**Kick-off: flying unit for four-rope camera rigs**

Our buyers are crews that hire out flying cameras on their own rope rigs, in a new arena or stadium each week. They need the part that flies: a dolly hung on four ropes, with a stabilised three-axis camera head below it. Plan on 20 a year.

Given by the rig and the camera:
- Four 4 mm aramid ropes with a breaking load of 12 kN. Each pulls up to 1.8 kN and rises up to 25° from level. Two carry a single-mode fibre inside, which must come out unharmed. The rope ends arrive plain, and the crew attaches them with hand tools.
- The winches fly the unit at 4.5 m/s and accelerate it at 4.5 m/s².
- Box camera, 86 x 130 x 200 mm, with two 3/8-16 threads below. Its 2/3-inch zoom goes to 60 mm and reaches 212 mm ahead of the lens mount. A 20 mm shotgun microphone flies along.

Targets:
- Payload 8 kg; 23 kg in flight, all included.
- At most 920 mm high with the camera level.
- Endless pan; roll 50° and tilt 130° each way from level; 300°/s on each.
- Three hours at 45 W from its own 14.4 V supply.
- -10 to +40 °C, and rain.
- It flies over people: one failed screw, clamp or bond must not drop the head, the camera or anything that powers them.
- A stop from the ground, or a lost link, takes the torque off all three axes without software.
- It splits in two for its cases, with hand tools.
- Works cost below 30,000 euros, without camera, lens and microphone.

We have what firms in camera support usually have: a machine shop, sheet-metal work and printers in house, and suppliers for castings, mouldings, forgings, extrusions, formed plastics, rubber, springs, coatings and electronics.

**Design reasoning**

## What hangs, and what pulls

I budget 4.2 kg for the column and battery housing, 4.5 kg for the arms with their motors, 2.3 kg for the cradle and 8 kg of payload. So 19 kg hangs below the frame, its centre about 0.48 m down.

At 4.5 m/s² this mass wants to lean by atan(4.5/9.81) = 25°, and feels 10.8 m/s². The ropes load the frame's corners with 1.8 kN each.

## Four choices that set the layout

| Question | Chosen | Alternative | Why it loses |
|---|---|---|---|
| Head to frame | Free gimbal with dampers | Motor-driven gimbal | Holding the head plumb takes 19 kg x 4.5 m/s² x 0.48 m = 41 N·m |
| Head's axes | Direct-drive motors | Small geared motors | At 60 mm the picture is about 9° wide; 0.1° of backlash is 21 of 1,920 pixels |
| Camera's support | One arm, on one side | Yoke on both sides | A second arm and bearing add mass where there is none to spare |
| Rope end | Turns on a drum, then a light clamp | Clamp alone | Six M3 screws at 1 kN, two faces, friction 0.1: 1.2 kN, short of 1.8 kN |

## A head that swings, with dampers and stops

A milled ring carries two crossed axes on flanged 12 mm bearings. Two vane dampers an axis give 16 N·m·s/rad. With an inertia of about 4.7 kg·m² and a gravity stiffness of 89 N·m/rad, the damping ratio is 16/(2√(4.7 x 89)) = 0.39. A step of full acceleration then overshoots from 25° to about 31°. Rubber stops stand at 40°. Full acceleration that reverses at the 31° peak brings the head to 25 + 0.26 x (25 + 31) = 40°, onto these stops, so stronger dampers or gentler reversals have to be worked out.

With both axes at 40°, the frame's lowest corner dips about 224 mm. The column puts the top of the pan housing 258 mm below the gimbal, so the frame stays clear of it.

## Height against looking up

The roll and tilt axes lie 553 mm below the gimbal. The hood reaches 285 mm from the tilt axis, but the pan hub's cap is only 185 mm above it. To let this lens point straight up, the rear arm would have to grow by 100 mm or more. The unit would then stand at least 928 mm high, over the limit. Until the buyer answers, I keep the short arm, with a soft limit of 50° up for this zoom. Cut at speed, the head would overrun it and could break the hood, so the tilt drive needs a removable stop there. How far its buffer may give before the hood meets the cable loops at the pan housing has to be worked out. A short lens can use the asked 130° as long as the head is not rolled; with roll, the microphone would meet the pan hub near the upper end, so the soft limit must fall with roll, by how much is still to be found.

## One drive, three times

Cost decides this: pan, roll and tilt share one barrel, shaft, bearing set and driver board, so 20 units need 60 drives that differ only in their stops.

The motor gives 1 N·m at 1.8 A, and 2 N·m at its peak. An offset of 10 mm in the 10.3 kg cradle would use all of the rated torque. So the camera plate slides 8 mm back and 20 mm forward, the saddle 5 mm to each side, and the shelf 5 mm up and down. Balanced to 1 mm, no axis needs more than 14.8 kg x 1 mm x 10.8 m/s² = 0.16 N·m.

Pan turns the largest inertia, about 0.3 kg·m². It reaches 300°/s (5.24 rad/s) in 0.3 x 5.24/(1 - 0.16) = 1.9 s at rated torque, and in about 0.9 s if driven as hard as the supply allows; the full 2 N·m holds only up to about 110°/s, where 13.3 + 1.1 V use up the 14.4 V. At 300°/s and rated torque the winding needs 2.9 + 6.7 = 9.6 V of the 14.4 V.

The roll drive has the hardest bearing case: 132 N, 210 mm ahead of the front bearing, with the bearings 38.5 mm apart. The front one carries 132 x 248.5/38.5 = 850 N; a 6805 stands about 2.9 kN at rest. The 25 x 21 mm roll tube sees 19 N·m of bending and 16 N·m of torsion, together 31 MPa.

Roll and tilt have no brake. A lug on the shaft meets polyurethane buffers at 61° of roll and 146° of tilt.

## Holding a rope without crushing its fibre

The rope makes 4.5 turns on a 66 mm drum. At a friction of 0.1 these divide the pull by e^2.83 = 17, so the tail keeps 0.11 kN of 1.8 kN. The fibre leaves the braid ahead of the tail clamp. The rope's line crosses the arm's pivot, so the pull does not tip the ring.

Each rope end turns on two 10 mm pins. Under a level pull the upright one bends with 900 N x 7.6 mm, about 70 MPa. A rising rope also tips the swivel and adds to this, so a proof pull has to settle it.

The rope's breaking load sets the pins' size and steel. At 12 kN and 25° of rise one side of the swivel's fork takes 5.4 + 5.1 x 22/20 = 11 kN. Then 11 kN x 7.6 mm gives about 1,660 MPa in an 8 mm pin, which would bend, and about 850 MPa in a 10 mm one. These are of 17-4PH H1025 (yield about 1,000 MPa), as 303 would yield far sooner.

Should a lock nut come off, its pin could work out and free that rope; the other three would still carry the unit, but it would swing. So a spring pin across the thread, outside each nut, keeps both on. Threadlocker under the pin's head keeps it from turning, and a spanner still breaks it loose.

## A second hold for everything overhead

A 3 mm steel wire runs from a cross beam through the column to the pan housing. Lock screws stand through the arm tubes, and screwed plugs close the upper ones behind the rear arm. The shaft nuts are pinned. Two screw heads catch the camera plate should its lock loosen. Each battery has a latch and a keeper. Two screws clamp the microphone, as a single one could fail and drop it.

## Materials and processes at 20 a year

A die or pattern would be spread over very few pieces, so only the cover gets a tool.

| Pieces | Material | Process, and what it asks |
|---|---|---|
| Rails, beams, gimbal ring, housing, arms, cradle | 6061-T6 | Milled; inner corners take the cutter's radius |
| Column, barrels, end shields, tubes, rope rings | 6061-T6 | Turned; a barrel's seats in one chucking each |
| Corner plates and swivels; cheeks; drive shafts | 7075-T6 | Milled; laser-cut and reamed; turned |
| Rope pins | Stainless 17-4PH H1025 | Turned, then aged |
| Gimbal pins, shaft nuts | Stainless 303 | Turned |
| Floors, tray, caps, keepers | 5052-H32 | Laser-cut, kept flat |
| Lid, front panel, cage sides | 6061-T6 | Laser-cut, then drilled |
| Cover | ABS, 2 mm | Vacuum-formed; 3° draft on the skirt, 4 mm radii |
| Weights | Brass C360 | Milled, for mass in little room |
| Two clips | PA12 | Sintered from powder |
| Drive buffers | Polyurethane | Laser-cut from sheet |

Motors, bearings, dampers, slip ring, batteries, converters and sensor are bought.

## Power and fibre through turning joints

Two 72 Wh packs slide into the pan housing: 144 Wh/45 W = 3.2 h. A slip ring with a fibre rotary joint sits in the housing's lid; its rotor reaches into the pan shaft's bore and makes pan endless. The hollow roll and tilt shafts pass the power-and-data cable and the video fibre. The drives' supply conducts only while the fibre converter holds a contact shut, so a stop or a broken fibre cuts it with no controller in between.

## Building, balancing, packing

The drives are built on the bench. The gimbal goes together first, then rails, corners, floors and electronics. The head is built from the pan housing downward, with the harness threaded as the arms go on. The crew balances tilt, then roll, then pan, and winds on the ropes. After balancing it ties the microphone's lead to a mount on the interface box. Left slack, the lead could brush the pan hub in steep downward shots with roll; tied, it stays within 170 mm of the point where the roll and tilt axes cross, or 180 mm with the camera set right back, and the hub's cap is 185 mm above that point. Only the video fibre's loop under the cap comes nearer, to about 177 mm, so with the camera right back the lead can still brush it. For its cases, the head comes off at the column foot's four M5 screws, once the cables are unplugged and the safety wire is unscrewed. The video fibre runs down inside the column, so it is unplugged at the converter, under the cover, and goes with the head. Caps behind the roll and tilt drives open onto their boards.

## Check against the memo

| Target | Verdict |
|---|---|
| 8 kg payload | Met if balanced to 1 mm: 0.16 of 1 N·m |
| 23 kg in flight | Missed: about 24.2 kg with 7 kg of payload, 25.2 kg with 8 kg; deeper pockets in frame, housing and arms must save over 2.5 kg, with 0.4 kg of it for the third pack; whether these pieces can spare that much and stay strong enough has to be worked out |
| 920 mm high | Met: 833 mm with the shelf at its lowest |
| Endless pan, roll 50° | Met; roll goes to 60° |
| Tilt 130° each way | Met by the drive (145°); missed upward with this zoom, 50°; to the buyer: is that enough, or may the unit stand taller? |
| 300°/s | Met on paper; pan takes 0.9 s to reach it |
| Flight at 4.5 m/s² | Not shown: 31° of swing against 40°, about 38° if full acceleration reverses from a steady lean, but 40° if it does so at the peak; to be tested once dampers or reversals are changed |
| 1.8 kN a rope, fibre unharmed | To be tested by a proof pull |
| Ropes attached by hand | Met for the ropes: hex key; their two fibres arrive without plugs, and a connector that the crew can fit on site must be chosen |
| 3 h at 45 W | Met with new packs in the warm; missed at -10 °C with about 80 % left: 144 x 0.8/45 = 2.6 h. Needs a third pack under the cover, joined to the other two and held twice like them: 216 x 0.8/45 = 3.8 h, to be tested cold |
| Cold, heat, rain | To be tested |
| Second hold | Met by layout for head, camera, batteries and microphone; the wire's catch is to be tested |
| Stop without software | To be tested on the circuit |
| Splits in two | Met: four M5 screws and the safety wire's one, hex key |
| 30,000 euros | Not costed, so not shown; the shared drive and the single tool serve it, but quotes must be added up |

Weak spots, all still open:
- The corner plates are weaker than the rope. At 12 kN and 25° of rise the 21 x 10 mm lug that holds the swivel would bend at its root with 5.1 kN x 39 mm, about 570 MPa, and 7075-T6 yields at about 500 MPa. A stronger lug has to be worked out, and so has the strength of the other eyes round the rope pins.
- Without power, the head hangs limp. The buyer is to say whether rigging and packing call for locks.
- A stop also turns off the camera, which shares the arms' supply. If the buyer wants it to stay on, it needs its own feed through the slip ring.
- With the camera set right back, the microphone's lead can brush the video fibre under the pan hub in steep downward shots with roll. The fibre's loop must be held closer to the cap.

Open points, not yet in the model that follows:
- Holding up its release: the corner plates' lugs and the other eyes round the rope pins, tilt stop and limits, dampers, fibre plugs, the video fibre's loop, and the tests of rope pull, swing, safety wire, stop circuit, cold, heat and rain.
- To settle before the first series: mass, third pack, cost, the buyer's answers on tilt, locks and the camera's feed.

design.py (build123d, millimetres) builds the pieces and their assembly, and ends with product, the parts list, where each made piece names the folder of its shop programs. Its other words: bodies: what moves as one, the first standing still; joins: how the copies of a body hold; joints: a tree, each at 0 in the pose drawn; cables: drawn only; order: each copy with the way it comes from, and how far; show: about six seconds of the product at work; stands: false if it is held, hung or bolted down; part_of: the larger machine; yearly: how many are made in a year; spec: the ratings, loads, sizes and flows of such a product; drives: what moves each axis; tools: tool points with their payload. Part 1 of 4:

FILE: design.py
"""Flying unit of a four-rope camera system: dolly, levelling gimbal, column and three-axis direct-drive head."""
from functools import cache
from math import cos, radians, sin, tan

from build123d import *


PIVOT_HEIGHT = 820.9
FRAME_YAW, FRAME_LEAN, FRAME_TIP = 11, -4.5, -1
HOUSING_YAW = -45  # the pan housing lies along a diagonal of the frame
TILT_DOWN = 54
ROPE_RISE = (17.5, 9, 22, 8)

# Fits and fasteners
SLIP, BOND, TIGHT = 0.04, 0.06, 0.02  # play of a pilot, gap of a bonded seat, interference of a dowel
SEAT = 0.01  # interference of a bearing ring
LEAD = 0.5  # lead-in chamfer
EDGE_BREAK = 0.3  # on rails, beams and floors, which are too long for the tumbler; it is cut but not drawn
PITCH = {2.5: 0.45, 3: 0.5, 4: 0.7, 5: 0.8, 6: 1}
CLEAR = {2.5: 2.9, 3: 3.4, 4: 4.5, 5: 5.5, 6: 6.6}
COUNTERBORE = {3: 6.5, 4: 7.5, 5: 10}
DOWEL = 3
# Screws without a lock nut go in with threadlocker; lid, panel, caps, contacts and slip ring are bedded in silicone sealant
SLIT = 3.2  # width of a clamp's slit
SKIN = 1.5  # cover plates and floors

# Frame
RAIL_L, RAIL_W, RAIL_H, RAIL_AT, RAIL_Z = 324, 18, 24, 173, -8
RAIL_TOP = RAIL_Z + RAIL_H
RAIL_WINDOWS, RAIL_WINDOW = (0, 18, 50, 92, 110), (14, 11, 3.5)
CORNER_T, CORNER_FROM, CORNER_BOLTS = 10, 124, (134, 152)
SWIVEL_AT, LUG_R = 264, 10.5
BEAM_AT, BEAM_T, BRACKET_R = 72, 12, 30
BEAM_L = 2 * RAIL_AT - RAIL_W
BEAM_SCREWS_Z, BEAM_HOLES, BEAM_HOLE_D = (-2, 10), (62, 78, 94, 128, 144), 13
FLOOR_SCREW_AT, MOUNT_AT = 38, 110
SAFETY_AT, SAFETY_D, EYE_T, EYE_L = 48, 3, 2.5, 22  # the safety wire's screw in a beam, the wire and its eyes
FLOOR_TOP = RAIL_TOP + SKIN
MESH_D, MESH_PITCH, MESH_ROWS, MESH_COLUMNS = 8, 13, 7, 23
COUPLERS, COUPLER_D = ((104, -153), (104, 153)), 10  # fibre bulkheads
HANDLE_SPAN, HANDLE_DROP, HANDLE_D = 64, 26, 8
COVER_Z, COVER_WALL, COVER_DRAFT, COVER_R = 2.5, 2, 3, 4
COVER_HALF, COVER_KNEE, COVER_TOP, COVER_TOP_HALF, COVER_CORNER = 186, 40, 118, 139, 20
SEAM_W, SEAM_FLANK, SEAM_H = 12, 4, 1
POST_L, POST_W, POST_H, KNOB_Z = 30, 18, 19, 27
KNOB_AT = sum(CORNER_BOLTS) / 2
SKIRT_SCREW_AT, TIE_MOUNT_AT, TIE_MOUNT = -24, 26, (16, 16, 3.5)
MOUNT_D, MOUNT_H = 20, 30  # rubber mounts of the electronics tray
TRAY_W, TRAY_L, TRAY_T, TRAY_HOLE = 230, 250, 2, (56, 84, 12)
TRAY_Z = FLOOR_TOP + MOUNT_H
# Units on the tray as (x, y, width, length, height)
CONVERTER, SWITCH, SUPPLY = (-74, 0, 76, 180, 38), (76, 52, 68, 90, 28), (76, -56, 60, 80, 24)
CONVERTER_PORTS, SWITCH_PORTS, SUPPLY_PORTS = (-70, -12, 12, 45), (-30, -7, 16), (-14, 11, 30)

# Rope terminations
ROPE_D, PIN_D, PIN_GRIP = 4, 10, 30
ROPE_L = (2300, 1400, 1300, 1550)  # the ropes go on to their pulleys and winches
CHEEK_T, RING_D, RING_BORE, RING_SPIGOT, DRUM_D = 4, 75, 50, 54, 66
RING_W = PIN_GRIP - 2 * CHEEK_T
SWIVEL_W, SWIVEL_REACH, SWIVEL_GAP, SWIVEL_NOSE = RING_W - 0.4, 22, CORNER_T + 0.4, 10
BUSH_D, BUSH_L = 12, 10  # plain bushes of the pivots
RING_AT = (62, DRUM_D / 2 + ROPE_D / 2)  # the rope's line crosses the axis of the arm's pivot
ARM_R, ARM_HOLES, ARM_HOLE_D = 11, (14, 24, 34, 44), 6.5
RING_SCREW_R, RING_SCREWS = 30, range(30, 360, 60)
TAIL_L, TAIL_H, TAIL_T, TAIL_AT, TAIL_BOLTS = 30, 18, 9, (RING_AT[0] + 42, 2 * RING_AT[1]), (10, 5.5)
# At a friction of 0.1 the turns divide the pull by 17: the tail keeps 0.11 kN of the working 1.8 kN, and 0.7 kN of the breaking 12 kN.
# Six screws of 1 kN each press it between clamp and cheek, which then hold 1.2 kN.
ROPE_TURNS, ROPE_LANE = 4.5, 8.8  # the outer turns lie so far off the drum's middle
TAIL_GAP, TAIL_GROOVE, TAIL_RIB, TAIL_POCKETS = 0.6, 2.2, 0.6, (7.5, 4)  # the gap that is left to the cheek; pitch and number of the groove's pockets
SWIVEL_SWING, ARM_SWING = 60, (-100, 70)  # as far as they go

GIMBAL_SIZE, GIMBAL_OPENING = (128, 76, 32), (103, 52)
GIMBAL_BEARING, GIMBAL_FLANGE = (12, 15.8, 24, 6), (26.5, 1.5)  # F6901: bore, inner ring, outside, width; its flange
GIMBAL_SWING, GIMBAL_STOP_R, GIMBAL_STOP_DIP, GROOVE_DEPTH = 40, 21.5, 25, 6
PAD = (4, 30, 9)  # rubber pads that the column's collar meets at the ends of its swing
GIMBAL_PIN_L, CROSS_SCREW_AT, CROSS_HOLE = 23, 18.5, 4.3  # from under the pin's head
GIMBAL_JOURNAL = GIMBAL_BEARING[0] + 0.005  # k5
DAMPER_D, DAMPER_T, DAMPER_EARS, DAMPER_EAR_T, DAMPER_STUB, DAMPER_FLATS = 44, 16, 31, 3, 10, 8
STOP_D, STOP_L, BUFFER_D, BUFFER_L = 6, 12, 11, 5.5  # every stop is a dowel with rubber on its free end: a sleeve in the gimbal, an arc on a drive

# Column
COLUMN_D, TUBE_D = 50, 48
COLUMN_BORE, SPIGOT_D, SPIGOT_L, HEAD_TOP, HEAD_FLATS = 30, 44, 20, 14, 48
JOINTS_Z = (-54, -150)  # where head, tube and foot butt inside the collars
COLLAR_D, COLLAR_SCREWS, COLLAR_SINK = 52, (0, 120, 240), 0.4
FOOT_Z, FOOT_D, FOOT_RIM, FLARE_H, FOOT_HOLLOW = -258, 110, 6, 18, 66
FOOT_SCREW_R, FOOT_SEAT, CABLE_PORT_Z, CABLE_PORT_D = 47, 5, 34, 18
FOOT_RING = (55, 46)  # the step above the flare: across and up to
PORT_LANE, FOOT_DRAIN, FOOT_DOWEL, FOOT_DOWEL_AT = 3.6, (6.5, 1.5), 4, 39

# Direct drive, the same on all three axes; z runs from the barrel's rear face to the output
BARREL_D, BARREL_L, BOSS_D, BOSS_END, STATOR_SHOULDER = 86, 36, 73, 41, 70
STATOR = (51, 74, 1.5, 31.5)  # bore, outside, from, to
MAGNET = (42, 50, 5.5, 27.5)
BEARING = (25, 28.8, 37, 7)  # 6805, with a contact seal on each side: bore, inner ring, outside, width
# The rear bearing locates the shaft, between a shoulder and a retaining ring. The front one's outer ring floats, and a wave spring behind it preloads both with 120 N.
FRONT_BEARING_Z, REAR_BEARING_Z, OUTER_SHOULDER, INNER_SHOULDER, FLOAT = 34.5, -4, 34.5, 28.6, 0.02
WAVE_SPRING, WAVE_H, WAVES = (31, 36.4, 0.5), 1.5, 4  # bore, outside and thickness; its height as fitted, of 3 free
RETAINER, RETAINER_GROOVE = (34.2, 38.5, 0.8, 6), 0.9  # single-turn spiral retaining ring for a 37 mm bore: inside, outside, thickness and gap; its groove's width
SHIELD_T, PILOT_D, PILOT_L, PILOT_PLAY, POST_D, POST_R, POST_ANGLES = 3, 56, 2.8, 0.12, 6, 24, (30, 150, 270)
LEAD_NOTCH = (26.5, 210, 6)  # radius, angle and width of the motor leads' way
SHAFT_BORE, FLANGE_D, FLANGE_T, OUTPUT_Z, NOSE_D, NOSE_L = 14, 50, 6, 48, 20, 2
NUT_THREAD, NUT_D, NUT_Z, NUT_FLATS, NUT_PIN_Z = 24, 33, -14.5, 30, -7.5
ENCODER, SENSOR_R = (26, 38, 4), 20  # the angle sensor lies beside the ring magnet's rim, in 65 mT radial and 47 mT tangential
KEY, KEY_L, KEY_SUNK = 3, 10, 2
KEY_Z = (MAGNET[2] + MAGNET[3]) / 2
BOARD_Z, BOARD_D, BOARD_HOLE, BOARD_T = -16, 54, 16, 1.6
BUS_IN, BUS_OUT, MOTOR_PLUG = (0, 19.5), (-17, -0.5), (12, -13.3)  # the driver board's connectors
DRIVE_SCREW_R, DRIVE_SCREWS = 40, (0, 60, 120, 180, 240, 310)  # the odd one clocks barrel, end shield and link
FLANGE_SCREW_R, FLANGE_SCREWS, FLANGE_GRIP, CLOCK_R = 18.5, (35, 145, 215, 325), 6.5, 20
STOP_R, STOP_ANGLE, STOP_LUG = 31, 95, (36, 16)  # the flange's lug meets two stops at 61 degrees of roll, and one at 146 degrees of tilt
BUFFER_ARC, BUFFER_T, LUG_HOLLOW = 14, 6, 21  # degrees from a stop's dowel to its rubber's round ends; its thickness; degrees from the lug to the hollows that take these ends
DRIVE_RECESS, DRIVE_POCKET = BARREL_D + 1, 22

# Pan housing; z runs from its underside
PAN_REAR, PAN_FRONT, PAN_HALF, PAN_FACET, PAN_H, LID_T, PAN_WALL = -101, 80, 74, 16, 54, 4, 2.5
PAN_Z = FOOT_Z - LID_T - PAN_H
PAN_FLOOR, PAN_END_WALL, BAY_FROM, ISLAND, PAN_CORNER = 3, 4, 45.5, 47, 5.5
PAN_SEAT, PAN_BEND = 26.5, 9
LID_SCREWS = [(x, s * y) for x, y in ((-93, 41), (51.5, 47)) for s in (1, -1)]
SAFETY_EYE = (-72, 41)
SIDE_WINDOW, SIDE_SLOT = (-65, 5, 14, 42), (40, 33)  # from, to, low, high; the slot's end and lower edge
BATTERY_L, BATTERY_PLAY, BATTERY_KEY, BARB, BAY_LEAD = 150, 0.2, 3, 1, 1.2  # a pack holds four 21700 cells, two by two
BULKHEAD, CONTACT_L, CONTACT_W, CONTACT_SILL, DRAIN_D = 6, 8, 19, 14, 6
KEEPER, KEEPER_AT = (12, 9, 2), (41, 14)  # its reach, width and thickness; y and z of its screw
SOCKETS_Y, SOCKET_THREAD = (-22, 0, 22), 12
PANEL_W, PANEL_H, PANEL_T, PANEL_OPENING = 114, 52, 3, (94, 44)
PANEL_SCREWS = [(y, z) for y in (-52, 52) for z in (-20, 20)]
DISPLAY_AT, DISPLAY_SIZE, DIAL_AT = -17, (34, 30), 24
MAIN_BOARD, STANDOFF_L = (86, 40), 10
# The main board's connectors, with x along the housing's y and y down
BATTERY_PLUGS, SWITCH_PLUG, DOLLY_PLUG = ((37.5, 0), (-37.5, 0)), (-30, -15.5), (30, -15.5)
BUS_PLUGS, DATA_PLUGS, PANEL_PLUGS = ((-7.5, -13), (7.5, -13)), ((20, -15.5), (-20.5, -15.5)), ((-6, 15.5), (8, 15.5))
SWITCH_PITCH, SWITCH_PLUG_H, DOLLY_PLUG_H = 2, 6, 7  # JST PH for the switch and XH for the dolly; the data leads have GH
STANDOFFS = [(y, z) for y in (-39, 39) for z in (-16, 16)]
ROCKER_CUTOUT = (12.9, 19.2)
SLIP_RING_D, SLIP_FLANGE, SLIP_SCREW_R, SLIP_SCREWS = 22, (44.5, 2.4), 17.5, (60, 180, 300)
COUPLING_RING, COUPLING_Z = (10.5, 2), -25.5  # O-ring by which the pan shaft takes the slip ring's rotor along

# Arms
HUB_Z = PAN_Z + PAN_SEAT - SHIELD_T - OUTPUT_Z
HUB_R, HUB_REAR, HUB_SKIRT, HUB_DEPTH, HUB_POCKET, HUB_CAP_D = 42, -68, 8, 26, 54, 74
HUB_CAP_SCREWS, CAP_SCREW_R, FIBRE_PORT = (0, 105, 255), 33, (20, 0)
HUB_DRAIN = (2, 7)  # its height over the skirt's floor, and its depth
HUB_FLUTES, FLUTE_D, FLUTE_H = range(-75, 76, 30), 7, 14
ARM_TUBE, ARM_TUBE_BORE, TUBE_Y, TUBE_DROP, TUBE_SOCKET = 25, 21, 18, 8, 28  # the tubes' outside is turned, h7
CLAMP_Y, HUB_CLAMPS, LOCK_HOLE = 34.5, (-61, -49), 5.2
TUBE_PROUD, TUBE_PLUG_D, TUBE_PLUG_THREAD, TUBE_PLUG_L = 6, 29, 22, 8
ROLL_X, ROLL_Z, TILT_X = -205, -553, 46  # the roll drive's seat, the roll axis, the tilt axis
REAR_BACK, REAR_FRONT, REAR_W, REAR_HEAD, REAR_BEVEL, REAR_HEEL = -24, 12, 62, 40, 6, 12
REAR_L = HUB_Z - TUBE_DROP - ROLL_Z
REAR_CLAMPS, REAR_CHANNEL, REAR_NECK = (-11, 3), 46, 22
ROLL_CAP_D, ROLL_CAP_SCREW_R, ROLL_CAP_SCREWS, ROLL_PORT = 72, 32, (30, 150, 210, 330), (0, -2)
REAR_COVER_SCREWS, CHEVRONS, CHEVRON = (56, 94, 132, 170), (76, 110, 144), (18, 16, 14, 1.5)
UPPER_TUBE_L = HUB_REAR + TUBE_SOCKET - ROLL_X - REAR_BACK + TUBE_PROUD
CLIP_X, CLIP_L, CLIP_DROP, PLUG_D, PLUG_L = -120, 30, 31, 12, 88
ELBOW_T, ELBOW_H, ELBOW_BACK, ELBOW_NOSE, ELBOW_BEVEL, ELBOW_CLAMPS = 20, 34, 28, 52, 2.5, (32, 44)
ELBOW_CAP_SCREWS = (-15, 44)
# The roll arm's far side and the tilt housing
TILT_Y, ROLL_TUBE_Y, WAY = 64, 123.5, 9  # the tilt drive's flange, the roll tube, a cable way's width
TILT_LOCKS = (7, 19)  # from the socket's mouth
TILT_BACK, TILT_FRONT, TILT_TAIL, TILT_TAPER, TILT_BEVEL = -25.5, 8.5, -80, 18, 3
TILT_CAP_SCREWS = (0, 60, 120, 240, 300)
ELBOW_X = ROLL_X + SHIELD_T + OUTPUT_Z
ROLL_TUBE_L = TILT_X + TILT_TAIL - ELBOW_X - ELBOW_NOSE + 2 * TUBE_SOCKET

# Cradle; x runs along the optical axis from the tilt axis
CAMERA_REAR, CAMERA_FRONT, CAMERA_W, CAMERA_BASE, CAMERA_TOP = -124, 76, 86, -48, 82
SLIDE, CAMERA_Y, OPTICAL_Z = -9, -18.5, -1.5  # where the camera is set for balance, from the crossing of the roll and tilt axes
SLIDE_TRAVEL, SIDE_TRAVEL, LIFT_TRAVEL = (8, 20), 5, 5  # from there: back and forward, to each side, up and down
CAMERA_SCREWS, TRIPOD_THREAD = (-45, 50), 9.525  # 3/8-16 UNC
PLATE_REAR, PLATE_FRONT, PLATE_T, PLATE_W, PLATE_NOSE = -70, 100, 10, CAMERA_W + 1, 34
DOVETAIL_W, DOVETAIL_H, DOVETAIL_ANGLE = 44, 6, 60
SADDLE_REAR, SADDLE_FRONT, SADDLE_W, SADDLE_T, SADDLE_LIP, SADDLE_SCREWS = -25, 35, 68, 13, (5, 3), (-28, 28)
SADDLE_TOP = CAMERA_BASE - PLATE_T - 0.1
SHELF_T, SHELF_END, SHELF_BOLTS = 12, -80, (-10, 20)
BRACKET_T, BRACKET_HUB, BRACKET_REBATE = 11, 25, 2
CAGE_T, CAGE_REAR, CAGE_FRONT, CAGE_RAIL, CAGE_POSTS, CAGE_SCREWS = 5, -28, 76, 20, (16, 7), (-20, 68)
TOP_T, CAGE_HOLE_D, CAGE_HOLES = 8, 5.5, range(-10, 60, 10)
WEIGHT, WEIGHT_X, WEIGHT_GAP = (56, 28, 26), -68, 20
WEIGHT_SCREWS, WEIGHT_SINK = (-15, 15), 4.5  # upright through each pair
CAMERA_MID = (CAMERA_BASE + CAMERA_TOP) / 2
SPACER, SPACER_TAB, SPACER_SCREWS = (46, 24, WEIGHT_GAP), (14, 5.5), (-5, 5)  # the tab's length and thickness
ROD_D, ROD_L, ROD_X, ROD_OUT, ROD_BLOCK, ROD_BLOCK_AT, ROD_SCREWS = 8, 126, -26, 6, (26, 11.5, 14), 48, (-8.5, 8.5)
SUPPORT_T, SUPPORT_LOW, SUPPORT_SCREWS, SUPPORT_SCREW_Z, SUPPORT_TRAVEL = 10, -62, (-10, 10), -54, 2
SUPPORT_X = PLATE_FRONT + SUPPORT_T / 2
MIC_Y, MIC_Z, MIC_D, MIC_CLIP_X, MIC_CLIP_L = -68, -121, 20, 5, 28
MIC_LINER, MIC_SLIT = 1.5, 4  # with these the clip takes bodies from 19 to 21
MIC_REAR, FOAM_FROM, FOAM_TO, FOAM_D, MIC_DROOP = -48, 38, 172, 40, 5
INTERFACE, INTERFACE_AT, INTERFACE_SCREWS = (50, 76, 44), -100, (-24, 24)
IMU_SIZE, IMU_X = (30, 24, 10), 22

# Lens; z runs from the B4 mount's flange
MOUNT_BOSS, B4_D, B4_L, LENS_REAR_D, LENS_CORE_D, LENS_FRONT_D, LENS_L = 6, 54, 6, 64, 62, 76, 180
IRIS, ZOOM, FOCUS = (42, 56, 72), (62, 90, 76), (102, 150, 80)  # from, to, outside
GRIP = [(30, -52, 2, 26, 46), (42, -58, 2, 52, 70), (80, -60, 2, 56, 70), (122, -56, 0, 46, 56), (140, -50, 0, 24, 38)]
HOOD = [(176, 84, 84, 41), (181, 112, 100, 46), (186, 144, 113, 40), (192, 161, 120, 30), (201, 166, 123, 25), (212, 167, 124, 24)]  # z, wide, high, corner
HOOD_FROM, HOOD_WALL, HOOD_RING = 166, 2, (90, 186)

# Harness. A fibre's LC plug passes every way, for grommets and seals are split; the bus's crimped contacts get their housings after threading
BUS_D, BUS_BEND, FIBRE_D = 3.5, 10.8, 2

UP, DOWN, PX, NX, PY, NY = (0, 0, 1), (0, 0, -1), (1, 0, 0), (-1, 0, 0), (0, 1, 0), (0, -1, 0)
STANDING, HANGING = (Align.CENTER, Align.CENTER, Align.MIN), (Align.CENTER, Align.CENTER, Align.MAX)
BOTH = (1, -1)


# Features that the pieces share

def facing(way, points):
    """Places at the points, each with its z along way: out of the face that a hole or screw enters."""
    return [Location(Plane(p, z_dir=way)) for p in points]


def sunk(places, depth):
    return [p * Pos(0, 0, -depth) for p in places]


def polar(r, angle, z=0):
    return r * cos(radians(angle)), r * sin(radians(angle)), z


def around(r, angles, z=0):
    return [polar(r, a, z) for a in angles]


def radial(r, angles, z):
    return [Location(Plane(polar(r, a, z), z_dir=polar(1, a))) for a in angles]


def drilled(places, d, depth):
    with Locations(*places):
        Cylinder(d / 2, depth, align=HANGING, mode=Mode.SUBTRACT)


def tapped(places, d, depth):
    """A blind thread, with its core hole three pitches deeper."""
    drilled(places, d, depth)
    drilled(places, d - PITCH[d], depth + 3 * PITCH[d])


def reamed(places, d, depth):
    """A blind dowel hole; its drill goes a little deeper."""
    drilled(places, d, depth)
    drilled(places, round(d - 0.2, 1), depth + 1)


def counterbored(places, d, depth, head):
    drilled(places, CLEAR[d], depth)
    drilled(places, COUNTERBORE[d], head)


def coned(places, d, depth):
    """A 90 degree mouth, d across at the face."""
    with Locations(*places):
        Cone(d / 2 - depth, d / 2, depth, align=HANGING, mode=Mode.SUBTRACT)


def seated(places, d, depth):
    """A bore that something fits into, with its lead-in."""
    drilled(places, d, depth)
    coned(places, d + 2 * LEAD, LEAD)


def slotted(plane, spots, travel, width, depth):
    """Slots along the plane's y, so far each way from the spots."""
    with BuildSketch(plane) as slots, Locations(*spots):
        SlotCenterToCenter(2 * travel, width, rotation=90)
    extrude(slots.sketch, amount=-depth, mode=Mode.SUBTRACT)


def block(xs, ys, zs, mode=Mode.ADD):
    with Locations((min(xs), min(ys), min(zs))):
        Box(abs(xs[1] - xs[0]), abs(ys[1] - ys[0]), abs(zs[1] - zs[0]), align=Align.MIN, mode=mode)


def outline(points):
    """A polygon in the open sketch; a third number rounds that corner."""
    Polygon(*[p[:2] for p in points], align=None)
    rounded([p for p in points if len(p) > 2])


def rounded(corners):
    for x, y, r in corners:
        fillet(vertices().sort_by_distance((x, y, 0))[0], r)


def profile(points):
    """A turned section as (radius, z) from (diameter, z); a third number chamfers that corner."""
    spots, out = [Vector(p[0] / 2, p[1]) for p in points], []
    for k, p in enumerate(points):
        near = (spots[k - 1], spots[(k + 1) % len(spots)])
        out += [spots[k] + (n - spots[k]).normalized() * p[2] for n in near] if len(p) > 2 else [spots[k]]
    return [(v.X, v.Y) for v in out]


def turned(points):
    with BuildSketch(Plane.XZ) as section:
        Polygon(*profile(points), align=None)
    revolve(section.sketch, Axis.Z)


def sleeve(bore, outside, low, high):
    return [(bore, low), (outside, low), (outside, high), (bore, high)]


def make_turned(points):
    with BuildPart() as piece:
        turned(points)
    return piece.part


def rim(piece, axis, end):
    """The outer edges of the piece's last (-1) or first (0) face along the axis."""
    return piece.faces().filter_by(axis).sort_by(axis)[end].outer_wire().edges()


# Frame

RAIL_BOLTS = [(s * x, 0) for s in BOTH for x in CORNER_BOLTS]
RAIL_BEAM_HOLES = facing(PY, [(s * BEAM_AT, RAIL_W / 2, z - RAIL_Z) for s in BOTH for z in BEAM_SCREWS_Z])
RAIL_DOWEL_HOLES = facing(PY, [(s * BEAM_AT, RAIL_W / 2, RAIL_H / 2) for s in BOTH])
RAIL_HANDLE_HOLES = facing(UP, [(s * HANDLE_SPAN / 2, 0, RAIL_H) for s in BOTH])


def make_rail():
    with BuildPart() as rail:
        with BuildSketch():
            Rectangle(RAIL_L, RAIL_W)
            with Locations(*{(s * x, 0) for s in BOTH for x in RAIL_WINDOWS}):
                RectangleRounded(*RAIL_WINDOW, mode=Mode.SUBTRACT)
        extrude(amount=RAIL_H)
        for s in BOTH:  # rebates for the corner plates
            block((s * CORNER_FROM, s * RAIL_L), (-RAIL_W, RAIL_W), (0, CORNER_T), Mode.SUBTRACT)
        drilled(facing(UP, [(*p, RAIL_H) for p in RAIL_BOLTS]), CLEAR[5], RAIL_H)
        counterbored(RAIL_BEAM_HOLES, 4, RAIL_W, 5)
        drilled(RAIL_DOWEL_HOLES, DOWEL + 0.1, RAIL_W)
        counterbored(RAIL_HANDLE_HOLES, 4, RAIL_H, 5)
    return rail.part


CORNER_HOLES = [(x, RAIL_AT) for x in CORNER_BOLTS] + [(RAIL_AT, y) for y in CORNER_BOLTS]


def make_corner_plate():
    inner, outer, end = RAIL_AT - RAIL_W / 2, RAIL_AT + RAIL_W / 2, CORNER_FROM + 0.1
    neck = outer - LUG_R * 2**0.5
    with BuildPart() as plate:
        with BuildSketch():
            Polygon((end, inner), (inner, end), (outer, end), (outer, outer), (end, outer), align=None)
            with Locations(Rot(0, 0, 45) * Pos(SWIVEL_AT - 15, 0)):
                SlotCenterToCenter(30, 2 * LUG_R)
            rounded([(outer, neck, 6), (neck, outer, 6), (end, inner, 4), (inner, end, 4)])
        extrude(amount=CORNER_T)
        drilled(facing(UP, [(*p, CORNER_T) for p in CORNER_HOLES]), CLEAR[5], CORNER_T)
        drilled(facing(UP, [polar(220, 45, CORNER_T)]), 14, CORNER_T)  # lightening hole
        seated(facing(UP, [polar(SWIVEL_AT, 45, CORNER_T)]), BUSH_D, CORNER_T)
    return plate.part


def pivot_seat(place, wall):
    """Seat of a gimbal bearing, bored right through, with a recess for its flange and the two threads for a damper."""
    drilled([place], GIMBAL_FLANGE[0] + 0.5, GIMBAL_FLANGE[1])
    seated(sunk([place], GIMBAL_FLANGE[1]), GIMBAL_BEARING[2] - SEAT, wall)
    tapped([place * Pos(s * DAMPER_EARS, 0) for s in BOTH], 4, 8.5)


BEAM_PIVOT = Location(Plane((0, BEAM_T / 2, 0), x_dir=PX, z_dir=PY))
BEAM_DOWELS = [p for s in BOTH for p in facing((s, 0, 0), [(s * BEAM_L / 2, 0, RAIL_Z + RAIL_H / 2)])]


def make_beam():
    with BuildPart() as beam:
        with BuildSketch(Plane.XZ):
            with Locations((0, RAIL_Z + RAIL_H / 2)):
                Rectangle(BEAM_L, RAIL_H)
            Circle(BRACKET_R)
            with Locations((0, RAIL_TOP + BRACKET_R)):
                Rectangle(BEAM_L, 2 * BRACKET_R, mode=Mode.SUBTRACT)
            rounded([(s * BRACKET_R, RAIL_Z, 8) for s in BOTH])
        extrude(amount=BEAM_T / 2, both=True)
        drilled(facing(PY, [(s * x, BEAM_T / 2, RAIL_Z + RAIL_H / 2) for s in BOTH for x in BEAM_HOLES]), BEAM_HOLE_D, BEAM_T)
        pivot_seat(BEAM_PIVOT, BEAM_T)
        with BuildSketch(Plane.XZ.offset(BEAM_T / 2)):  # the ring's stops run in these grooves
            for middle in (-GIMBAL_STOP_DIP, 180 + GIMBAL_STOP_DIP):
                with BuildLine(mode=Mode.PRIVATE) as path:
                    CenterArc((0, 0), GIMBAL_STOP_R, middle + 1 - GIMBAL_SWING, 2 * GIMBAL_SWING - 2)
                SlotArc(path.edge(), BUFFER_D + 0.8)
        extrude(amount=-GROOVE_DEPTH, mode=Mode.SUBTRACT)
        reamed(BEAM_DOWELS, DOWEL - TIGHT, 5)
        for s in BOTH:
            tapped(facing((s, 0, 0), [(s * BEAM_L / 2, 0, z) for z in BEAM_SCREWS_Z]), 4, 9)
            tapped(facing(UP, [(s * MOUNT_AT, 0, RAIL_TOP)]), 4, 10)
            tapped(facing(UP, [(s * FLOOR_SCREW_AT, 0, RAIL_TOP)]), 3, 8)
        tapped(facing(UP, [(-SAFETY_AT, 0, RAIL_TOP)]), 5, 14)
    return beam.part


def make_floor():
    inner, outer = BEAM_AT - BEAM_T / 2, RAIL_AT + RAIL_W / 2 - 1
    first, step = inner + 18, MESH_PITCH * sin(radians(60))
    mesh = [(first + i * step, (j - (MESH_COLUMNS - 1 - i % 2) / 2) * MESH_PITCH) for i in range(MESH_ROWS) for j in range(MESH_COLUMNS - i % 2)]
    cut, notch_x, notch_y = RAIL_L / 2 - 1, inner + BEAM_T + DAMPER_T + 2, DAMPER_D / 2  # the notch clears a damper
    solid = [*COUPLERS, *[(BEAM_AT, s * MOUNT_AT) for s in BOTH]]
    half = [(notch_x, notch_y, 3), (inner, notch_y, 3), (inner, outer, 3), (cut, outer), (outer, cut)]
    with BuildPart() as floor:
        with BuildSketch():
            outline([(p[0], -p[1], *p[2:]) for p in half] + half[::-1])
            with Locations(*[p for p in mesh if all((Vector(p) - Vector(c)).length > 16 for c in solid) and (p[0] > notch_x + 7 or abs(p[1]) > notch_y + 7)]):
                Circle(MESH_D / 2, mode=Mode.SUBTRACT)
            for d, spots in ((CLEAR[5], CORNER_HOLES), (CLEAR[4], [(BEAM_AT, MOUNT_AT)]), (CLEAR[3], [(BEAM_AT, FLOOR_SCREW_AT)])):
                with Locations(*[(x, s * y) for x, y in spots for s in BOTH]):
                    Circle(d / 2, mode=Mode.SUBTRACT)
            with Locations((BEAM_AT, SAFETY_AT)):
                Circle(CLEAR[5] / 2, mode=Mode.SUBTRACT)
            with Locations(*COUPLERS):
                Circle(COUPLER_D / 2 + 0.15, mode=Mode.SUBTRACT)
        extrude(amount=SKIN)
    return floor.part


def make_safety_eye():
    """An eye terminal that is swaged on the safety wire; the wire leaves along x."""
    with BuildPart() as eye:
        with BuildSketch():
            Circle(5.5)
            Rectangle(10, 5, align=(Align.MIN, Align.CENTER))
            Circle(CLEAR[5] / 2, mode=Mode.SUBTRACT)
        extrude(amount=EYE_T)
        with Locations(*facing(PX, [(7, 0, SAFETY_D)])):
            Cylinder(SAFETY_D - 0.2, EYE_L - 7, align=STANDING)
    return eye.part


def skirt(z, inset=0):
    """Half the cover's width at a height on its skirt."""
    return COVER_HALF - inset - (z - COVER_Z) * tan(radians(COVER_DRAFT))


def cover_rows(inset, low):
    """Half widths and heights of rim, knee and top: on the cover's outside, or on the surface that lies inset within it."""
    return [(skirt(low, inset), low), (skirt(COVER_KNEE, inset), COVER_KNEE - inset / 4), (COVER_TOP_HALF - 0.6 * inset, COVER_TOP - inset)]


def cover_form(inset, low=COVER_Z):
    with BuildPart() as form:
        for w, z in cover_rows(inset, low):
            c = w - COVER_CORNER + 0.6 * inset
            with BuildSketch(Plane.XY.offset(z)):
                Polygon((w, -c), (w, c), (c, w), (-c, w), (-w, c), (-w, -c), (-c, -w), (c, -w), align=None)
        loft(ruled=True)
        fillet(form.edges().filter_by(lambda e: e.center().Z > low + 1), COVER_R - inset)
        flank = [(SEAM_W / 2, inset - SEAM_H), (SEAM_W / 2 + SEAM_FLANK, inset + SEAM_H / 2)]
        for y, depth in sorted((s * y, depth) for y, depth in flank for s in BOTH):  # the raised seam
            foot, *corners = cover_rows(depth, low)
            half = [foot, *[(*p, COVER_R - depth) for p in corners]]
            with BuildSketch(Plane.XZ.offset(y)):
                outline(half + [(-p[0], *p[1:]) for p in half[::-1]])
        loft(ruled=True)
    return form.part


def on_skirt(side, y):
    return Location(Plane((side * skirt(KNOB_Z), y, KNOB_Z), x_dir=PY, z_dir=(side, 0, tan(radians(COVER_DRAFT)))))


KNOBS = [on_skirt(s, t * KNOB_AT) for s in BOTH for t in BOTH]
SKIRT_SCREWS = [on_skirt(s, s * SKIRT_SCREW_AT) for s in BOTH]
TIE_MOUNTS = [on_skirt(s, s * TIE_MOUNT_AT) for s in BOTH]


def make_cover():
    outside, inside = cover_form(0), cover_form(COVER_WALL, COVER_Z - 1)
    with BuildPart() as cover:
        add(outside)
        add(inside, mode=Mode.SUBTRACT)
        drilled(sunk(KNOBS, -1), 6, COVER_WALL + 2)
        drilled(sunk(SKIRT_SCREWS, -1), CLEAR[4], COVER_WALL + 2)
    return cover.part


def make_tie_mount():
    with BuildPart() as mount:
        Box(*TIE_MOUNT, align=STANDING)
        chamfer(rim(mount, Axis.Z, -1), 1.5)
        with Locations((0, 0, 1)):
            Box(TIE_MOUNT[0], 4, 1.4, align=STANDING, mode=Mode.SUBTRACT)
    return mount.part


def make_cover_post():
    """Nut block of two corner bolts; a knob clamps the skirt to its leaning face."""
    face = [skirt(FLOOR_TOP + z, COVER_WALL) - RAIL_AT for z in (0, POST_H)]
    with BuildPart() as post:
        with BuildSketch(Plane.XZ):
            outline([(face[0] - POST_W, 0), (face[0], 0), (face[1], POST_H, 2), (face[0] - POST_W, POST_H, 2)])
        extrude(amount=POST_L / 2, both=True)
        tapped(facing(DOWN, [(0, y - KNOB_AT, 0) for y in CORNER_BOLTS]), 5, 12)
        tapped(sunk([Pos(-RAIL_AT, -KNOB_AT, -FLOOR_TOP) * KNOBS[0]], COVER_WALL - 0.1), 5, 10)
    return post.part


def unit_feet(unit):
    return [(s * (unit[2] / 2 - 8), t * (unit[3] / 2 - 8)) for s in BOTH for t in BOTH]


TRAY_MOUNTS = [(s * BEAM_AT, t * MOUNT_AT) for s in BOTH for t in BOTH]
UNIT_FEET = [(u[0] + x, u[1] + y) for u in (CONVERTER, SWITCH, SUPPLY) for x, y in unit_feet(u)]


def make_tray():
    with BuildPart() as tray:
        with BuildSketch():
            RectangleRounded(TRAY_W, TRAY_L, 12)
            RectangleRounded(*TRAY_HOLE, mode=Mode.SUBTRACT)
            with Locations(*[(0, s * 84) for s in BOTH]):
                RectangleRounded(50, 60, 8, mode=Mode.SUBTRACT)
            with Locations(*TRAY_MOUNTS):
                Circle(CLEAR[4] / 2, mode=Mode.SUBTRACT)
            with Locations(*UNIT_FEET):
                Circle(CLEAR[3] / 2, mode=Mode.SUBTRACT)
        extrude(amount=TRAY_T)
    return tray.part


def make_unit(unit, ports, ends=()):
    """A cased unit with cooling ribs on top and its sockets toward the tray's middle."""
    x, _, w, length, h = unit
    side = 1 if x < 0 else -1
    with BuildPart() as case:
        Box(w, length, h, align=STANDING)
        fillet(case.edges().filter_by(Axis.Z), 4)
        with Locations((0, 0, h)), GridLocations(8, 0, int(w / 8) - 1, 1):
            Box(4, length - 12, 2, align=HANGING, mode=Mode.SUBTRACT)
        with Locations(*facing((side, 0, 0), [(side * w / 2, y, h / 2) for y in ports]), *[facing((0, s, 0), [(0, s * length / 2, h / 2)])[0] for s in ends]):
            Cylinder(4.5, 8, align=STANDING)
        drilled(facing(DOWN, [(*p, 0) for p in unit_feet(unit)]), 3, 8)
    return case.part


def make_rubber_mount():
    with BuildPart() as mount:
        turned([(0, -8), (4, -8, 0.4), (4, 0), (MOUNT_D, 0), (MOUNT_D, MOUNT_H), (4, MOUNT_H), (4, MOUNT_H - 8), (0, MOUNT_H - 8)])
    return mount.part


def make_handle():
    with BuildPart() as handle:
        with BuildLine(Plane.XZ):
            FilletPolyline(*[(s * HANDLE_SPAN / 2, z) for s, z in ((-1, 0), (-1, -HANDLE_DROP), (1, -HANDLE_DROP), (1, 0))], radius=10)
        with BuildSketch(), Locations((-HANDLE_SPAN / 2, 0)):
            Circle(HANDLE_D / 2)
        sweep()
        drilled(facing(UP, [(s * HANDLE_SPAN / 2, 0, 0) for s in BOTH]), 4, 9)
    return handle.part


def make_knob(d, length, across):
    """A star knob with a stud."""
    with BuildPart() as knob:
        turned([(0, -length), (d, -length, 0.5), (d, 0), (2 * d + 1, 0), (2 * d + 1, 4), (across, 5), (across, 11, 1.5), (0, 11)])
        drilled(facing(UP, around(across * 0.58, range(45, 360, 90), 11)), across * 0.5, 7.5)
    return knob.part


# Rope terminations; x runs along the rope from the arm's pivot

def make_swivel():
    half = [(-SWIVEL_W, PIN_GRIP / 2), (LUG_R + 4, PIN_GRIP / 2, 6), (SWIVEL_REACH + SWIVEL_NOSE, SWIVEL_NOSE - 1, 8)]
    with BuildPart() as swivel:
        with BuildSketch(Plane.XZ):
            outline([(p[0], -p[1], *p[2:]) for p in half] + half[::-1])
            with Locations((LUG_R + 2 - SWIVEL_W, 0)):
                RectangleRounded(2 * SWIVEL_W, SWIVEL_GAP, 3.2, mode=Mode.SUBTRACT)
        extrude(amount=SWIVEL_W / 2, both=True)
        with BuildSketch(), Locations((SWIVEL_REACH, 0)):
            SlotCenterToCenter(2 * SWIVEL_REACH, SWIVEL_W)
        extrude(amount=PIN_GRIP, both=True, mode=Mode.INTERSECT)
        seated(facing(UP, [(0, 0, PIN_GRIP / 2)]), PIN_D, PIN_GRIP)
        for s in BOTH:  # a bush goes in flush from each side
            seated(facing((0, s, 0), [(SWIVEL_REACH, s * SWIVEL_W / 2, 0)]), BUSH_D, SWIVEL_W / 2)
    return swivel.part


PIN_SHANK = PIN_GRIP - 0.1
PIN_LOCK = Location(Plane((0, 0, -PIN_GRIP - 10.8), x_dir=PX, z_dir=PY))  # a spring pin crosses the thread here, outside the nut
ROPE_PIN = [(0, -PIN_SHANK - 15), (6, -PIN_SHANK - 15, 0.7), (6, -PIN_SHANK - 2), (4.6, -PIN_SHANK - 2), (4.6, -PIN_SHANK),
            (PIN_D - 0.05, -PIN_SHANK, LEAD), (PIN_D - 0.05, 0), (13, 0), (13, 4, LEAD), (0, 4)]


def make_rope_pin():
    """Aged to H1025 after turning."""
    with BuildPart() as pin:
        turned(ROPE_PIN)
        drilled(sunk([PIN_LOCK], -4), 2 - TIGHT, 8)
        for s in BOTH:  # spanner flats
            block((s * 5.5, s * 7), (-7, 7), (1, 4), Mode.SUBTRACT)
    return pin.part


RING_HOLES = [(RING_AT[0] + x, RING_AT[1] + y) for x, y, _ in around(RING_SCREW_R, RING_SCREWS)]
TAIL_SCREWS = [(k * TAIL_BOLTS[0], s * TAIL_BOLTS[1]) for k in (-1, 0, 1) for s in BOTH]
TAIL_HOLES = [(TAIL_AT[0] + x, TAIL_AT[1] + y) for x, y in TAIL_SCREWS]


def make_cheek():
    with BuildPart() as cheek:
        with BuildSketch():
            with Locations((RING_AT[0] / 2, 0)):
                SlotCenterToCenter(RING_AT[0], 2 * ARM_R - 2)
            Circle(ARM_R)
            with Locations(RING_AT):
                Circle(RING_D / 2)
            with Locations((TAIL_AT[0] - 4, TAIL_AT[1])):
                RectangleRounded(TAIL_L + 8, TAIL_H + 2, 3)
            with Locations(RING_AT):
                Circle(RING_SPIGOT / 2 + 0.1, mode=Mode.SUBTRACT)
            with Locations(*[(x, 0) for x in ARM_HOLES]):
                Circle(ARM_HOLE_D / 2, mode=Mode.SUBTRACT)
        extrude(amount=CHEEK_T)
        drilled(facing(UP, [(0, 0, CHEEK_T)]), PIN_D, CHEEK_T)
        drilled(facing(UP, [(*p, CHEEK_T) for p in RING_HOLES + TAIL_HOLES]), CLEAR[3], CHEEK_T)
    return cheek.part


ROPE_RING = [(RING_BORE, -PIN_GRIP / 2, 0.4), (RING_SPIGOT - 0.1, -PIN_GRIP / 2, 0.4), (RING_SPIGOT - 0.1, -RING_W / 2), (DRUM_D, -RING_W / 2),
             (DRUM_D, RING_W / 2), (RING_SPIGOT - 0.1, RING_W / 2), (RING_SPIGOT - 0.1, PIN_GRIP / 2, 0.4), (RING_BORE, PIN_GRIP / 2, 0.4)]


def make_rope_ring():
    """The rope's turns on this drum take the load off the tail, so that its fibre leaves uncrushed."""
    with BuildPart() as ring:
        turned(ROPE_RING)
        drilled(facing(UP, around(RING_SCREW_R, RING_SCREWS, RING_W / 2)), 3, RING_W)
    return ring.part


def make_tail_clamp():
    """It bears on the rope alone, so that its screws set the squeeze and can follow it up. Over the ribs the rope keeps 70 % of its section."""
    pitch, count = TAIL_POCKETS
    with BuildPart() as clamp:
        Box(TAIL_L, TAIL_H, TAIL_T, align=HANGING)
        fillet(clamp.edges().filter_by(Axis.Z), 2)
        Box(TAIL_L, ROPE_D, TAIL_GROOVE - TAIL_RIB, align=HANGING, mode=Mode.SUBTRACT)
        with BuildSketch(), GridLocations(pitch, 0, count, 1):
            RectangleRounded(pitch - 1.5, ROPE_D, 1.6)
        extrude(amount=-TAIL_GROOVE, mode=Mode.SUBTRACT)
        drilled(facing(UP, [(*p, 0) for p in TAIL_SCREWS]), 3, TAIL_T)
    return clamp.part


# Gimbal and column

RING_PIVOTS = [Location(Plane((0, s * GIMBAL_SIZE[1] / 2, 0), x_dir=PX, z_dir=(0, s, 0))) for s in BOTH]
GIMBAL_STOPS = [p for s in BOTH for p in facing((s, 0, 0), [(s * GIMBAL_SIZE[0] / 2, y, z) for y, z, _ in around(GIMBAL_STOP_R, (-GIMBAL_STOP_DIP, 180 + GIMBAL_STOP_DIP))])]
GIMBAL_STOP_OUT = BEAM_AT - BEAM_T / 2 - GIMBAL_SIZE[0] / 2 + BUFFER_L
RING_CROSS_SCREWS = facing(UP, [(s * (BEAM_AT + BEAM_T / 2 - CROSS_SCREW_AT), 0, GIMBAL_SIZE[2] / 2) for s in BOTH])
HEAD_CROSS_SCREWS = facing(UP, [(0, s * (GIMBAL_SIZE[1] / 2 - CROSS_SCREW_AT), HEAD_TOP) for s in BOTH])


def make_gimbal_ring():
    with BuildPart() as ring:
        with BuildSketch():
            RectangleRounded(*GIMBAL_SIZE[:2], 12)
            RectangleRounded(*GIMBAL_OPENING, 10, mode=Mode.SUBTRACT)
        extrude(amount=GIMBAL_SIZE[2] / 2, both=True)
        for place in RING_PIVOTS:
            pivot_seat(place, GIMBAL_SIZE[1] / 3)
        for s in BOTH:
            seated(facing((s, 0, 0), [(s * GIMBAL_SIZE[0] / 2, 0, 0)]), GIMBAL_BEARING[0], GIMBAL_SIZE[0] / 2)
        drilled(RING_CROSS_SCREWS, CROSS_HOLE, GIMBAL_SIZE[2])
        reamed(GIMBAL_STOPS, STOP_D - TIGHT, 16 - GIMBAL_STOP_OUT)
    return ring.part


def make_pad():
    with BuildPart() as pad:
        Box(*PAD, align=(Align.MAX, Align.CENTER, Align.MIN))
    return pad.part


GIMBAL_PIN = [(0, -GIMBAL_PIN_L), (GIMBAL_BEARING[0] - SLIP, -GIMBAL_PIN_L, LEAD), (GIMBAL_BEARING[0] - SLIP, -GIMBAL_BEARING[3] - 1),
              (GIMBAL_JOURNAL, -GIMBAL_BEARING[3]), (GIMBAL_JOURNAL, 0), (15, 0), (15, 2), (DAMPER_STUB, 2), (DAMPER_STUB, 12, LEAD), (0, 12)]


def make_gimbal_pin():
    """It sits in a reamed hole; a screw across it takes the damper's torque and keeps it in."""
    with BuildPart() as pin:
        turned(GIMBAL_PIN)
        drilled(radial(GIMBAL_BEARING[0] / 2, [90], -CROSS_SCREW_AT), 4, GIMBAL_BEARING[0])
        for s in BOTH:  # flats for the damper's rotor
            block((s * DAMPER_FLATS / 2, s * DAMPER_STUB), (-DAMPER_STUB, DAMPER_STUB), (2.5, DAMPER_T), Mode.SUBTRACT)
    return pin.part


def make_flanged_ring():
    _, inner, outside, width = GIMBAL_BEARING
    d, t = GIMBAL_FLANGE
    return make_turned([(inner + 0.4, 0), (outside, 0), (outside, width - t), (d, width - t), (d, width), (inner + 0.4, width)])


def make_damper_case():
    with BuildPart() as case:
        with BuildSketch():
            SlotCenterToCenter(2 * DAMPER_EARS, 11)
        extrude(amount=DAMPER_EAR_T)
        Cylinder(DAMPER_D / 2, DAMPER_T, align=STANDING)
        drilled(facing(UP, [(0, 0, DAMPER_T)]), 16.1, DAMPER_T)
        drilled(facing(UP, [(s * DAMPER_EARS, 0, DAMPER_EAR_T) for s in BOTH]), CLEAR[4], DAMPER_EAR_T)
    return case.part


def make_damper_rotor():
    with BuildPart() as rotor:
        with BuildSketch(Plane.XY.offset(2.5)):
            Circle(8)
            Rectangle(DAMPER_FLATS + 0.05, DAMPER_STUB + 0.1, mode=Mode.SUBTRACT)
        extrude(amount=DAMPER_T - 2.5)
    return rotor.part


def spigot_threads(z, turn=0):
    drilled(radial(SPIGOT_D / 2, [a + turn for a in COLLAR_SCREWS], z), 4, SPIGOT_D / 2 - 10)


SPIGOT = SPIGOT_D - SLIP
COLUMN_HEAD = [(COLUMN_BORE, JOINTS_Z[0], LEAD), (SPIGOT, JOINTS_Z[0], 1), (SPIGOT, JOINTS_Z[0] + SPIGOT_L), (COLUMN_D, JOINTS_Z[0] + SPIGOT_L),
               (COLUMN_D, HEAD_TOP, LEAD), (COLUMN_BORE, HEAD_TOP, 1.5)]


def make_column_head():
    with BuildPart() as head:
        turned(COLUMN_HEAD)
        for s in BOTH:
            block((-COLUMN_D, COLUMN_D), (s * HEAD_FLATS / 2, s * COLUMN_D), (-10, HEAD_TOP), Mode.SUBTRACT)
            seated(facing((0, s, 0), [(0, s * HEAD_FLATS / 2, 0)]), GIMBAL_BEARING[0], HEAD_FLATS / 2)
        drilled(HEAD_CROSS_SCREWS, CROSS_HOLE, 2 * HEAD_TOP)
        spigot_threads(JOINTS_Z[0] + SPIGOT_L / 2)
    return head.part


TUBE_HALF = (JOINTS_Z[0] - JOINTS_Z[1]) / 2
COLUMN_TUBE = [(COLUMN_BORE + 2, -TUBE_HALF, LEAD), (SPIGOT, -TUBE_HALF, 1), (SPIGOT, SPIGOT_L - TUBE_HALF), (TUBE_D, SPIGOT_L - TUBE_HALF),
               (TUBE_D, TUBE_HALF - SPIGOT_L), (SPIGOT, TUBE_HALF - SPIGOT_L), (SPIGOT, TUBE_HALF, 1), (COLUMN_BORE + 2, TUBE_HALF, LEAD)]


def make_column_tube():
    with BuildPart() as tube:
        turned(COLUMN_TUBE)
        for s in BOTH:
            spigot_threads(s * (TUBE_HALF - SPIGOT_L / 2))
    return tube.part


COLLAR = [(SPIGOT_D, -SPIGOT_L, LEAD), (COLLAR_D, -SPIGOT_L, 1.5), (COLLAR_D, SPIGOT_L, 1.5), (SPIGOT_D, SPIGOT_L, LEAD)]
COLLAR_HOLES = [p for s in BOTH for p in radial(COLLAR_D / 2, COLLAR_SCREWS, s * SPIGOT_L / 2)]


def make_collar():
    """Couples two lengths of the column for good: for the case, the head comes off at the foot's four screws, behind its plugs."""
    with BuildPart() as collar:
        turned(COLLAR)
        drilled(COLLAR_HOLES, CLEAR[4], 8)
        coned(COLLAR_HOLES, 9 + 2 * COLLAR_SINK, 3)
    return collar.part


FOOT_L = JOINTS_Z[1] - FOOT_Z
COLUMN_FOOT = [(FOOT_HOLLOW, 0, LEAD), (FOOT_D, 0, LEAD), (FOOT_D, FOOT_RIM, 1), (FOOT_D - 6, FOOT_RIM), (FOOT_RING[0], FOOT_RIM + FLARE_H), (*FOOT_RING, 1),
               (COLUMN_D, FOOT_RING[1]), (COLUMN_D, FOOT_L - SPIGOT_L), (SPIGOT, FOOT_L - SPIGOT_L), (SPIGOT, FOOT_L, 1), (COLUMN_BORE, FOOT_L, LEAD),
               (COLUMN_BORE, FOOT_RIM + FLARE_H), (FOOT_HOLLOW, FOOT_RIM)]
FOOT_DOWELS = [(0, s * FOOT_DOWEL_AT, 0) for s in BOTH]
FOOT_SCREWS = around(FOOT_SCREW_R, range(45, 360, 90))
CABLE_PORT = radial(FOOT_RING[0] / 2, [180], CABLE_PORT_Z)
PORT_LANES = [(-PORT_LANE, -PORT_LANE), (PORT_LANE, -PORT_LANE), (-PORT_LANE, PORT_LANE), (PORT_LANE, PORT_LANE)]  # y, and height over the port's middle


def make_column_foot():
    with BuildPart() as foot:
        turned(COLUMN_FOOT)
        counterbored(facing(UP, [(x, y, FLARE_H) for x, y, _ in FOOT_SCREWS]), 5, FLARE_H, FLARE_H - FOOT_SEAT)
        drilled(CABLE_PORT, CABLE_PORT_D, COLUMN_D / 2)
        drilled(facing(DOWN, FOOT_DOWELS), FOOT_DOWEL + 0.1, 7)
        block((-FOOT_D, FOOT_D), (-FOOT_DRAIN[0] / 2, FOOT_DRAIN[0] / 2), (0, FOOT_DRAIN[1]), Mode.SUBTRACT)  # drains the hollow
        spigot_threads(FOOT_L - SPIGOT_L / 2, -HOUSING_YAW)
    return foot.part


def make_port_bush():
    """A split rubber seal with a hole for each of three cables and the safety wire."""
    with BuildPart() as bush:
        turned([(0, -12), (CABLE_PORT_D - BOND, -12, 0.4), (CABLE_PORT_D - BOND, 0), (CABLE_PORT_D + 3, 0), (CABLE_PORT_D + 3, 1.5, LEAD), (0, 1.5)])
        drilled(facing(UP, [(*p, 1.5) for p in PORT_LANES]), 3.6, 13.5)
    return bush.part


# Direct drive

BEARING_SEAT, FRONT_BEARING_END = BEARING[2] - SEAT, FRONT_BEARING_Z + BEARING[3]
SPRING_Z = FRONT_BEARING_Z - WAVE_H

BARREL = [(STATOR[1] + BOND, 0, LEAD), (BARREL_D, 0, LEAD), (BARREL_D, BARREL_L, 0.3), (BOSS_D, BARREL_L), (BOSS_D, BOSS_END, LEAD),
          (BEARING[2] + FLOAT, BOSS_END, LEAD), (BEARING[2] + FLOAT, SPRING_Z), (WAVE_SPRING[0], SPRING_Z),
          (WAVE_SPRING[0], STATOR[3] + 0.5), (STATOR_SHOULDER, STATOR[3] + 0.5), (STATOR_SHOULDER, STATOR[3]), (STATOR[1] + BOND, STATOR[3])]
BARREL_STOPS = facing(UP, around(STOP_R, (STOP_ANGLE, -STOP_ANGLE), BOSS_END))
DRIVE_HOLES = facing(UP, around(DRIVE_SCREW_R, DRIVE_SCREWS, BARREL_L))


def make_barrel():
    with BuildPart() as barrel:
        turned(BARREL)
        drilled(DRIVE_HOLES, CLEAR[3], BARREL_L)
        reamed(BARREL_STOPS, STOP_D - TIGHT, STOP_L - BUFFER_L)
    return barrel.part


def make_drive_buffer():
    """Takes the head's swing should a drive be cut at full speed."""
    with BuildPart() as buffer:
        with BuildSketch():
            with BuildLine(mode=Mode.PRIVATE) as path:
                CenterArc((0, 0), STOP_R, -BUFFER_ARC, 2 * BUFFER_ARC)
            SlotArc(path.edge(), BUFFER_D)
            with Locations((STOP_R, 0)):
                Circle((STOP_D + BOND) / 2, mode=Mode.SUBTRACT)
        extrude(amount=BUFFER_T)
    return buffer.part


def make_retaining_ring():
    bore, outside, t, gap = RETAINER
    with BuildPart() as ring:
        turned(sleeve(bore, outside, 0, t))
        block((0, outside), (-gap / 2, gap / 2), (0, t), Mode.SUBTRACT)
    return ring.part


def make_wave_spring():
    bore, outside, t = WAVE_SPRING
    with BuildPart() as spring:
        for k in range(1, 8 * WAVES):
            angle = 45 * k / WAVES
            z = WAVE_H / 2 + (WAVE_H - t) / 2 * cos(radians(WAVES * angle))
            with BuildSketch(Plane(polar((bore + outside) / 4, angle, z), x_dir=polar(1, angle), z_dir=polar(1, angle + 90))):
                Rectangle((outside - bore) / 2, t)
        loft()
    return spring.part


REAR_BEARING_END = REAR_BEARING_Z + BEARING[3]
PILOT_END, RETAINER_Z = -SHIELD_T - PILOT_L, REAR_BEARING_Z - RETAINER_GROOVE
END_SHIELD = [(2 * POST_R - POST_D - 1, BOARD_Z), (PILOT_D - PILOT_PLAY, BOARD_Z), (PILOT_D - PILOT_PLAY, -SHIELD_T), (BARREL_D, -SHIELD_T, LEAD), (BARREL_D, 0),
              (STATOR[1], 0), (STATOR[1], 1.2, 0.3), (BEARING[2] + 9, 1.2), (BEARING[2] + 9, REAR_BEARING_END + 1.5, LEAD), (OUTER_SHOULDER, REAR_BEARING_END + 1.5),
              (OUTER_SHOULDER, REAR_BEARING_END), (BEARING_SEAT, REAR_BEARING_END), (BEARING_SEAT, REAR_BEARING_Z), (RETAINER[1], REAR_BEARING_Z),
              (RETAINER[1], RETAINER_Z), (BEARING_SEAT, RETAINER_Z), (BEARING_SEAT, PILOT_END, LEAD), (2 * POST_R - POST_D - 1, PILOT_END)]
BOARD_POSTS = facing(DOWN, around(POST_R, POST_ANGLES, BOARD_Z))


def make_end_shield():
    with BuildPart() as shield:
        turned(END_SHIELD)
        with BuildSketch(Plane.XY.offset(BOARD_Z)):  # three posts are left for the driver board
            Circle(PILOT_D)
            with Locations(*around(POST_R, POST_ANGLES)):
                Circle(POST_D / 2, mode=Mode.SUBTRACT)
        extrude(amount=PILOT_END - BOARD_Z, mode=Mode.SUBTRACT)
        tapped(BOARD_POSTS, 2.5, 6)
        drilled(DRIVE_HOLES, CLEAR[3], BARREL_L + SHIELD_T)
        drilled(facing(UP, [polar(*LEAD_NOTCH[:2], 2)]), LEAD_NOTCH[2], 2 - PILOT_END)
    return shield.part


DRIVE_SHAFT = [(SHAFT_BORE, NUT_Z, LEAD), (NUT_THREAD, NUT_Z, 0.7), (NUT_THREAD, REAR_BEARING_Z - 1.5), (NUT_THREAD - 1.4, REAR_BEARING_Z - 1.5),
               (NUT_THREAD - 1.4, REAR_BEARING_Z + 0.5), (BEARING[0] + SEAT, REAR_BEARING_Z + 0.5, 0.6), (BEARING[0] + SEAT, FRONT_BEARING_END),
               (INNER_SHOULDER, FRONT_BEARING_END), (INNER_SHOULDER, OUTPUT_Z - FLANGE_T), (2 * STOP_LUG[0], OUTPUT_Z - FLANGE_T), (2 * STOP_LUG[0], OUTPUT_Z),
               (NOSE_D - SLIP, OUTPUT_Z), (NOSE_D - SLIP, OUTPUT_Z + NOSE_L, LEAD), (SHAFT_BORE, OUTPUT_Z + NOSE_L, LEAD)]
KEY_SEAT = Plane((KEY_SUNK - BEARING[0] / 2, 0, KEY_Z), x_dir=UP, z_dir=NX)
NUT_PIN = radial(NUT_D / 2, [120], NUT_PIN_Z)  # once the nut is tight, its hole is reamed on through the shaft and pinned


def make_drive_shaft():
    with BuildPart() as shaft:
        turned(DRIVE_SHAFT)
        with BuildSketch():  # the flange, with its stop lug, whose hollow flanks keep a buffer from slipping outward
            (x, y, _), (tip, wide) = polar(FLANGE_D / 2, LUG_HOLLOW), STOP_LUG
            Polygon((x, y), (x, -y), (tip + 1, -wide / 2), (tip + 1, wide / 2), align=None)
            with Locations(*around(STOP_R, (LUG_HOLLOW, -LUG_HOLLOW))):
                Circle(STOP_R - FLANGE_D / 2, mode=Mode.SUBTRACT)
            Circle(FLANGE_D / 2)
        extrude(amount=2 * OUTPUT_Z, both=True, mode=Mode.INTERSECT)
        with BuildSketch(KEY_SEAT):
            SlotOverall(KEY_L + 0.1, KEY)
        extrude(amount=KEY, mode=Mode.SUBTRACT)
        drilled(facing(UP, around(FLANGE_SCREW_R, FLANGE_SCREWS, OUTPUT_Z)), 4, FLANGE_T)
        drilled(facing(UP, [(-CLOCK_R, 0, OUTPUT_Z)]), DOWEL - TIGHT, FLANGE_T)
        drilled(NUT_PIN, DOWEL, NUT_D / 2)
    return shaft.part


def make_key():
    with BuildPart() as key:
        with BuildSketch():
            SlotOverall(KEY_L, KEY)
        extrude(amount=KEY)
    return key.part
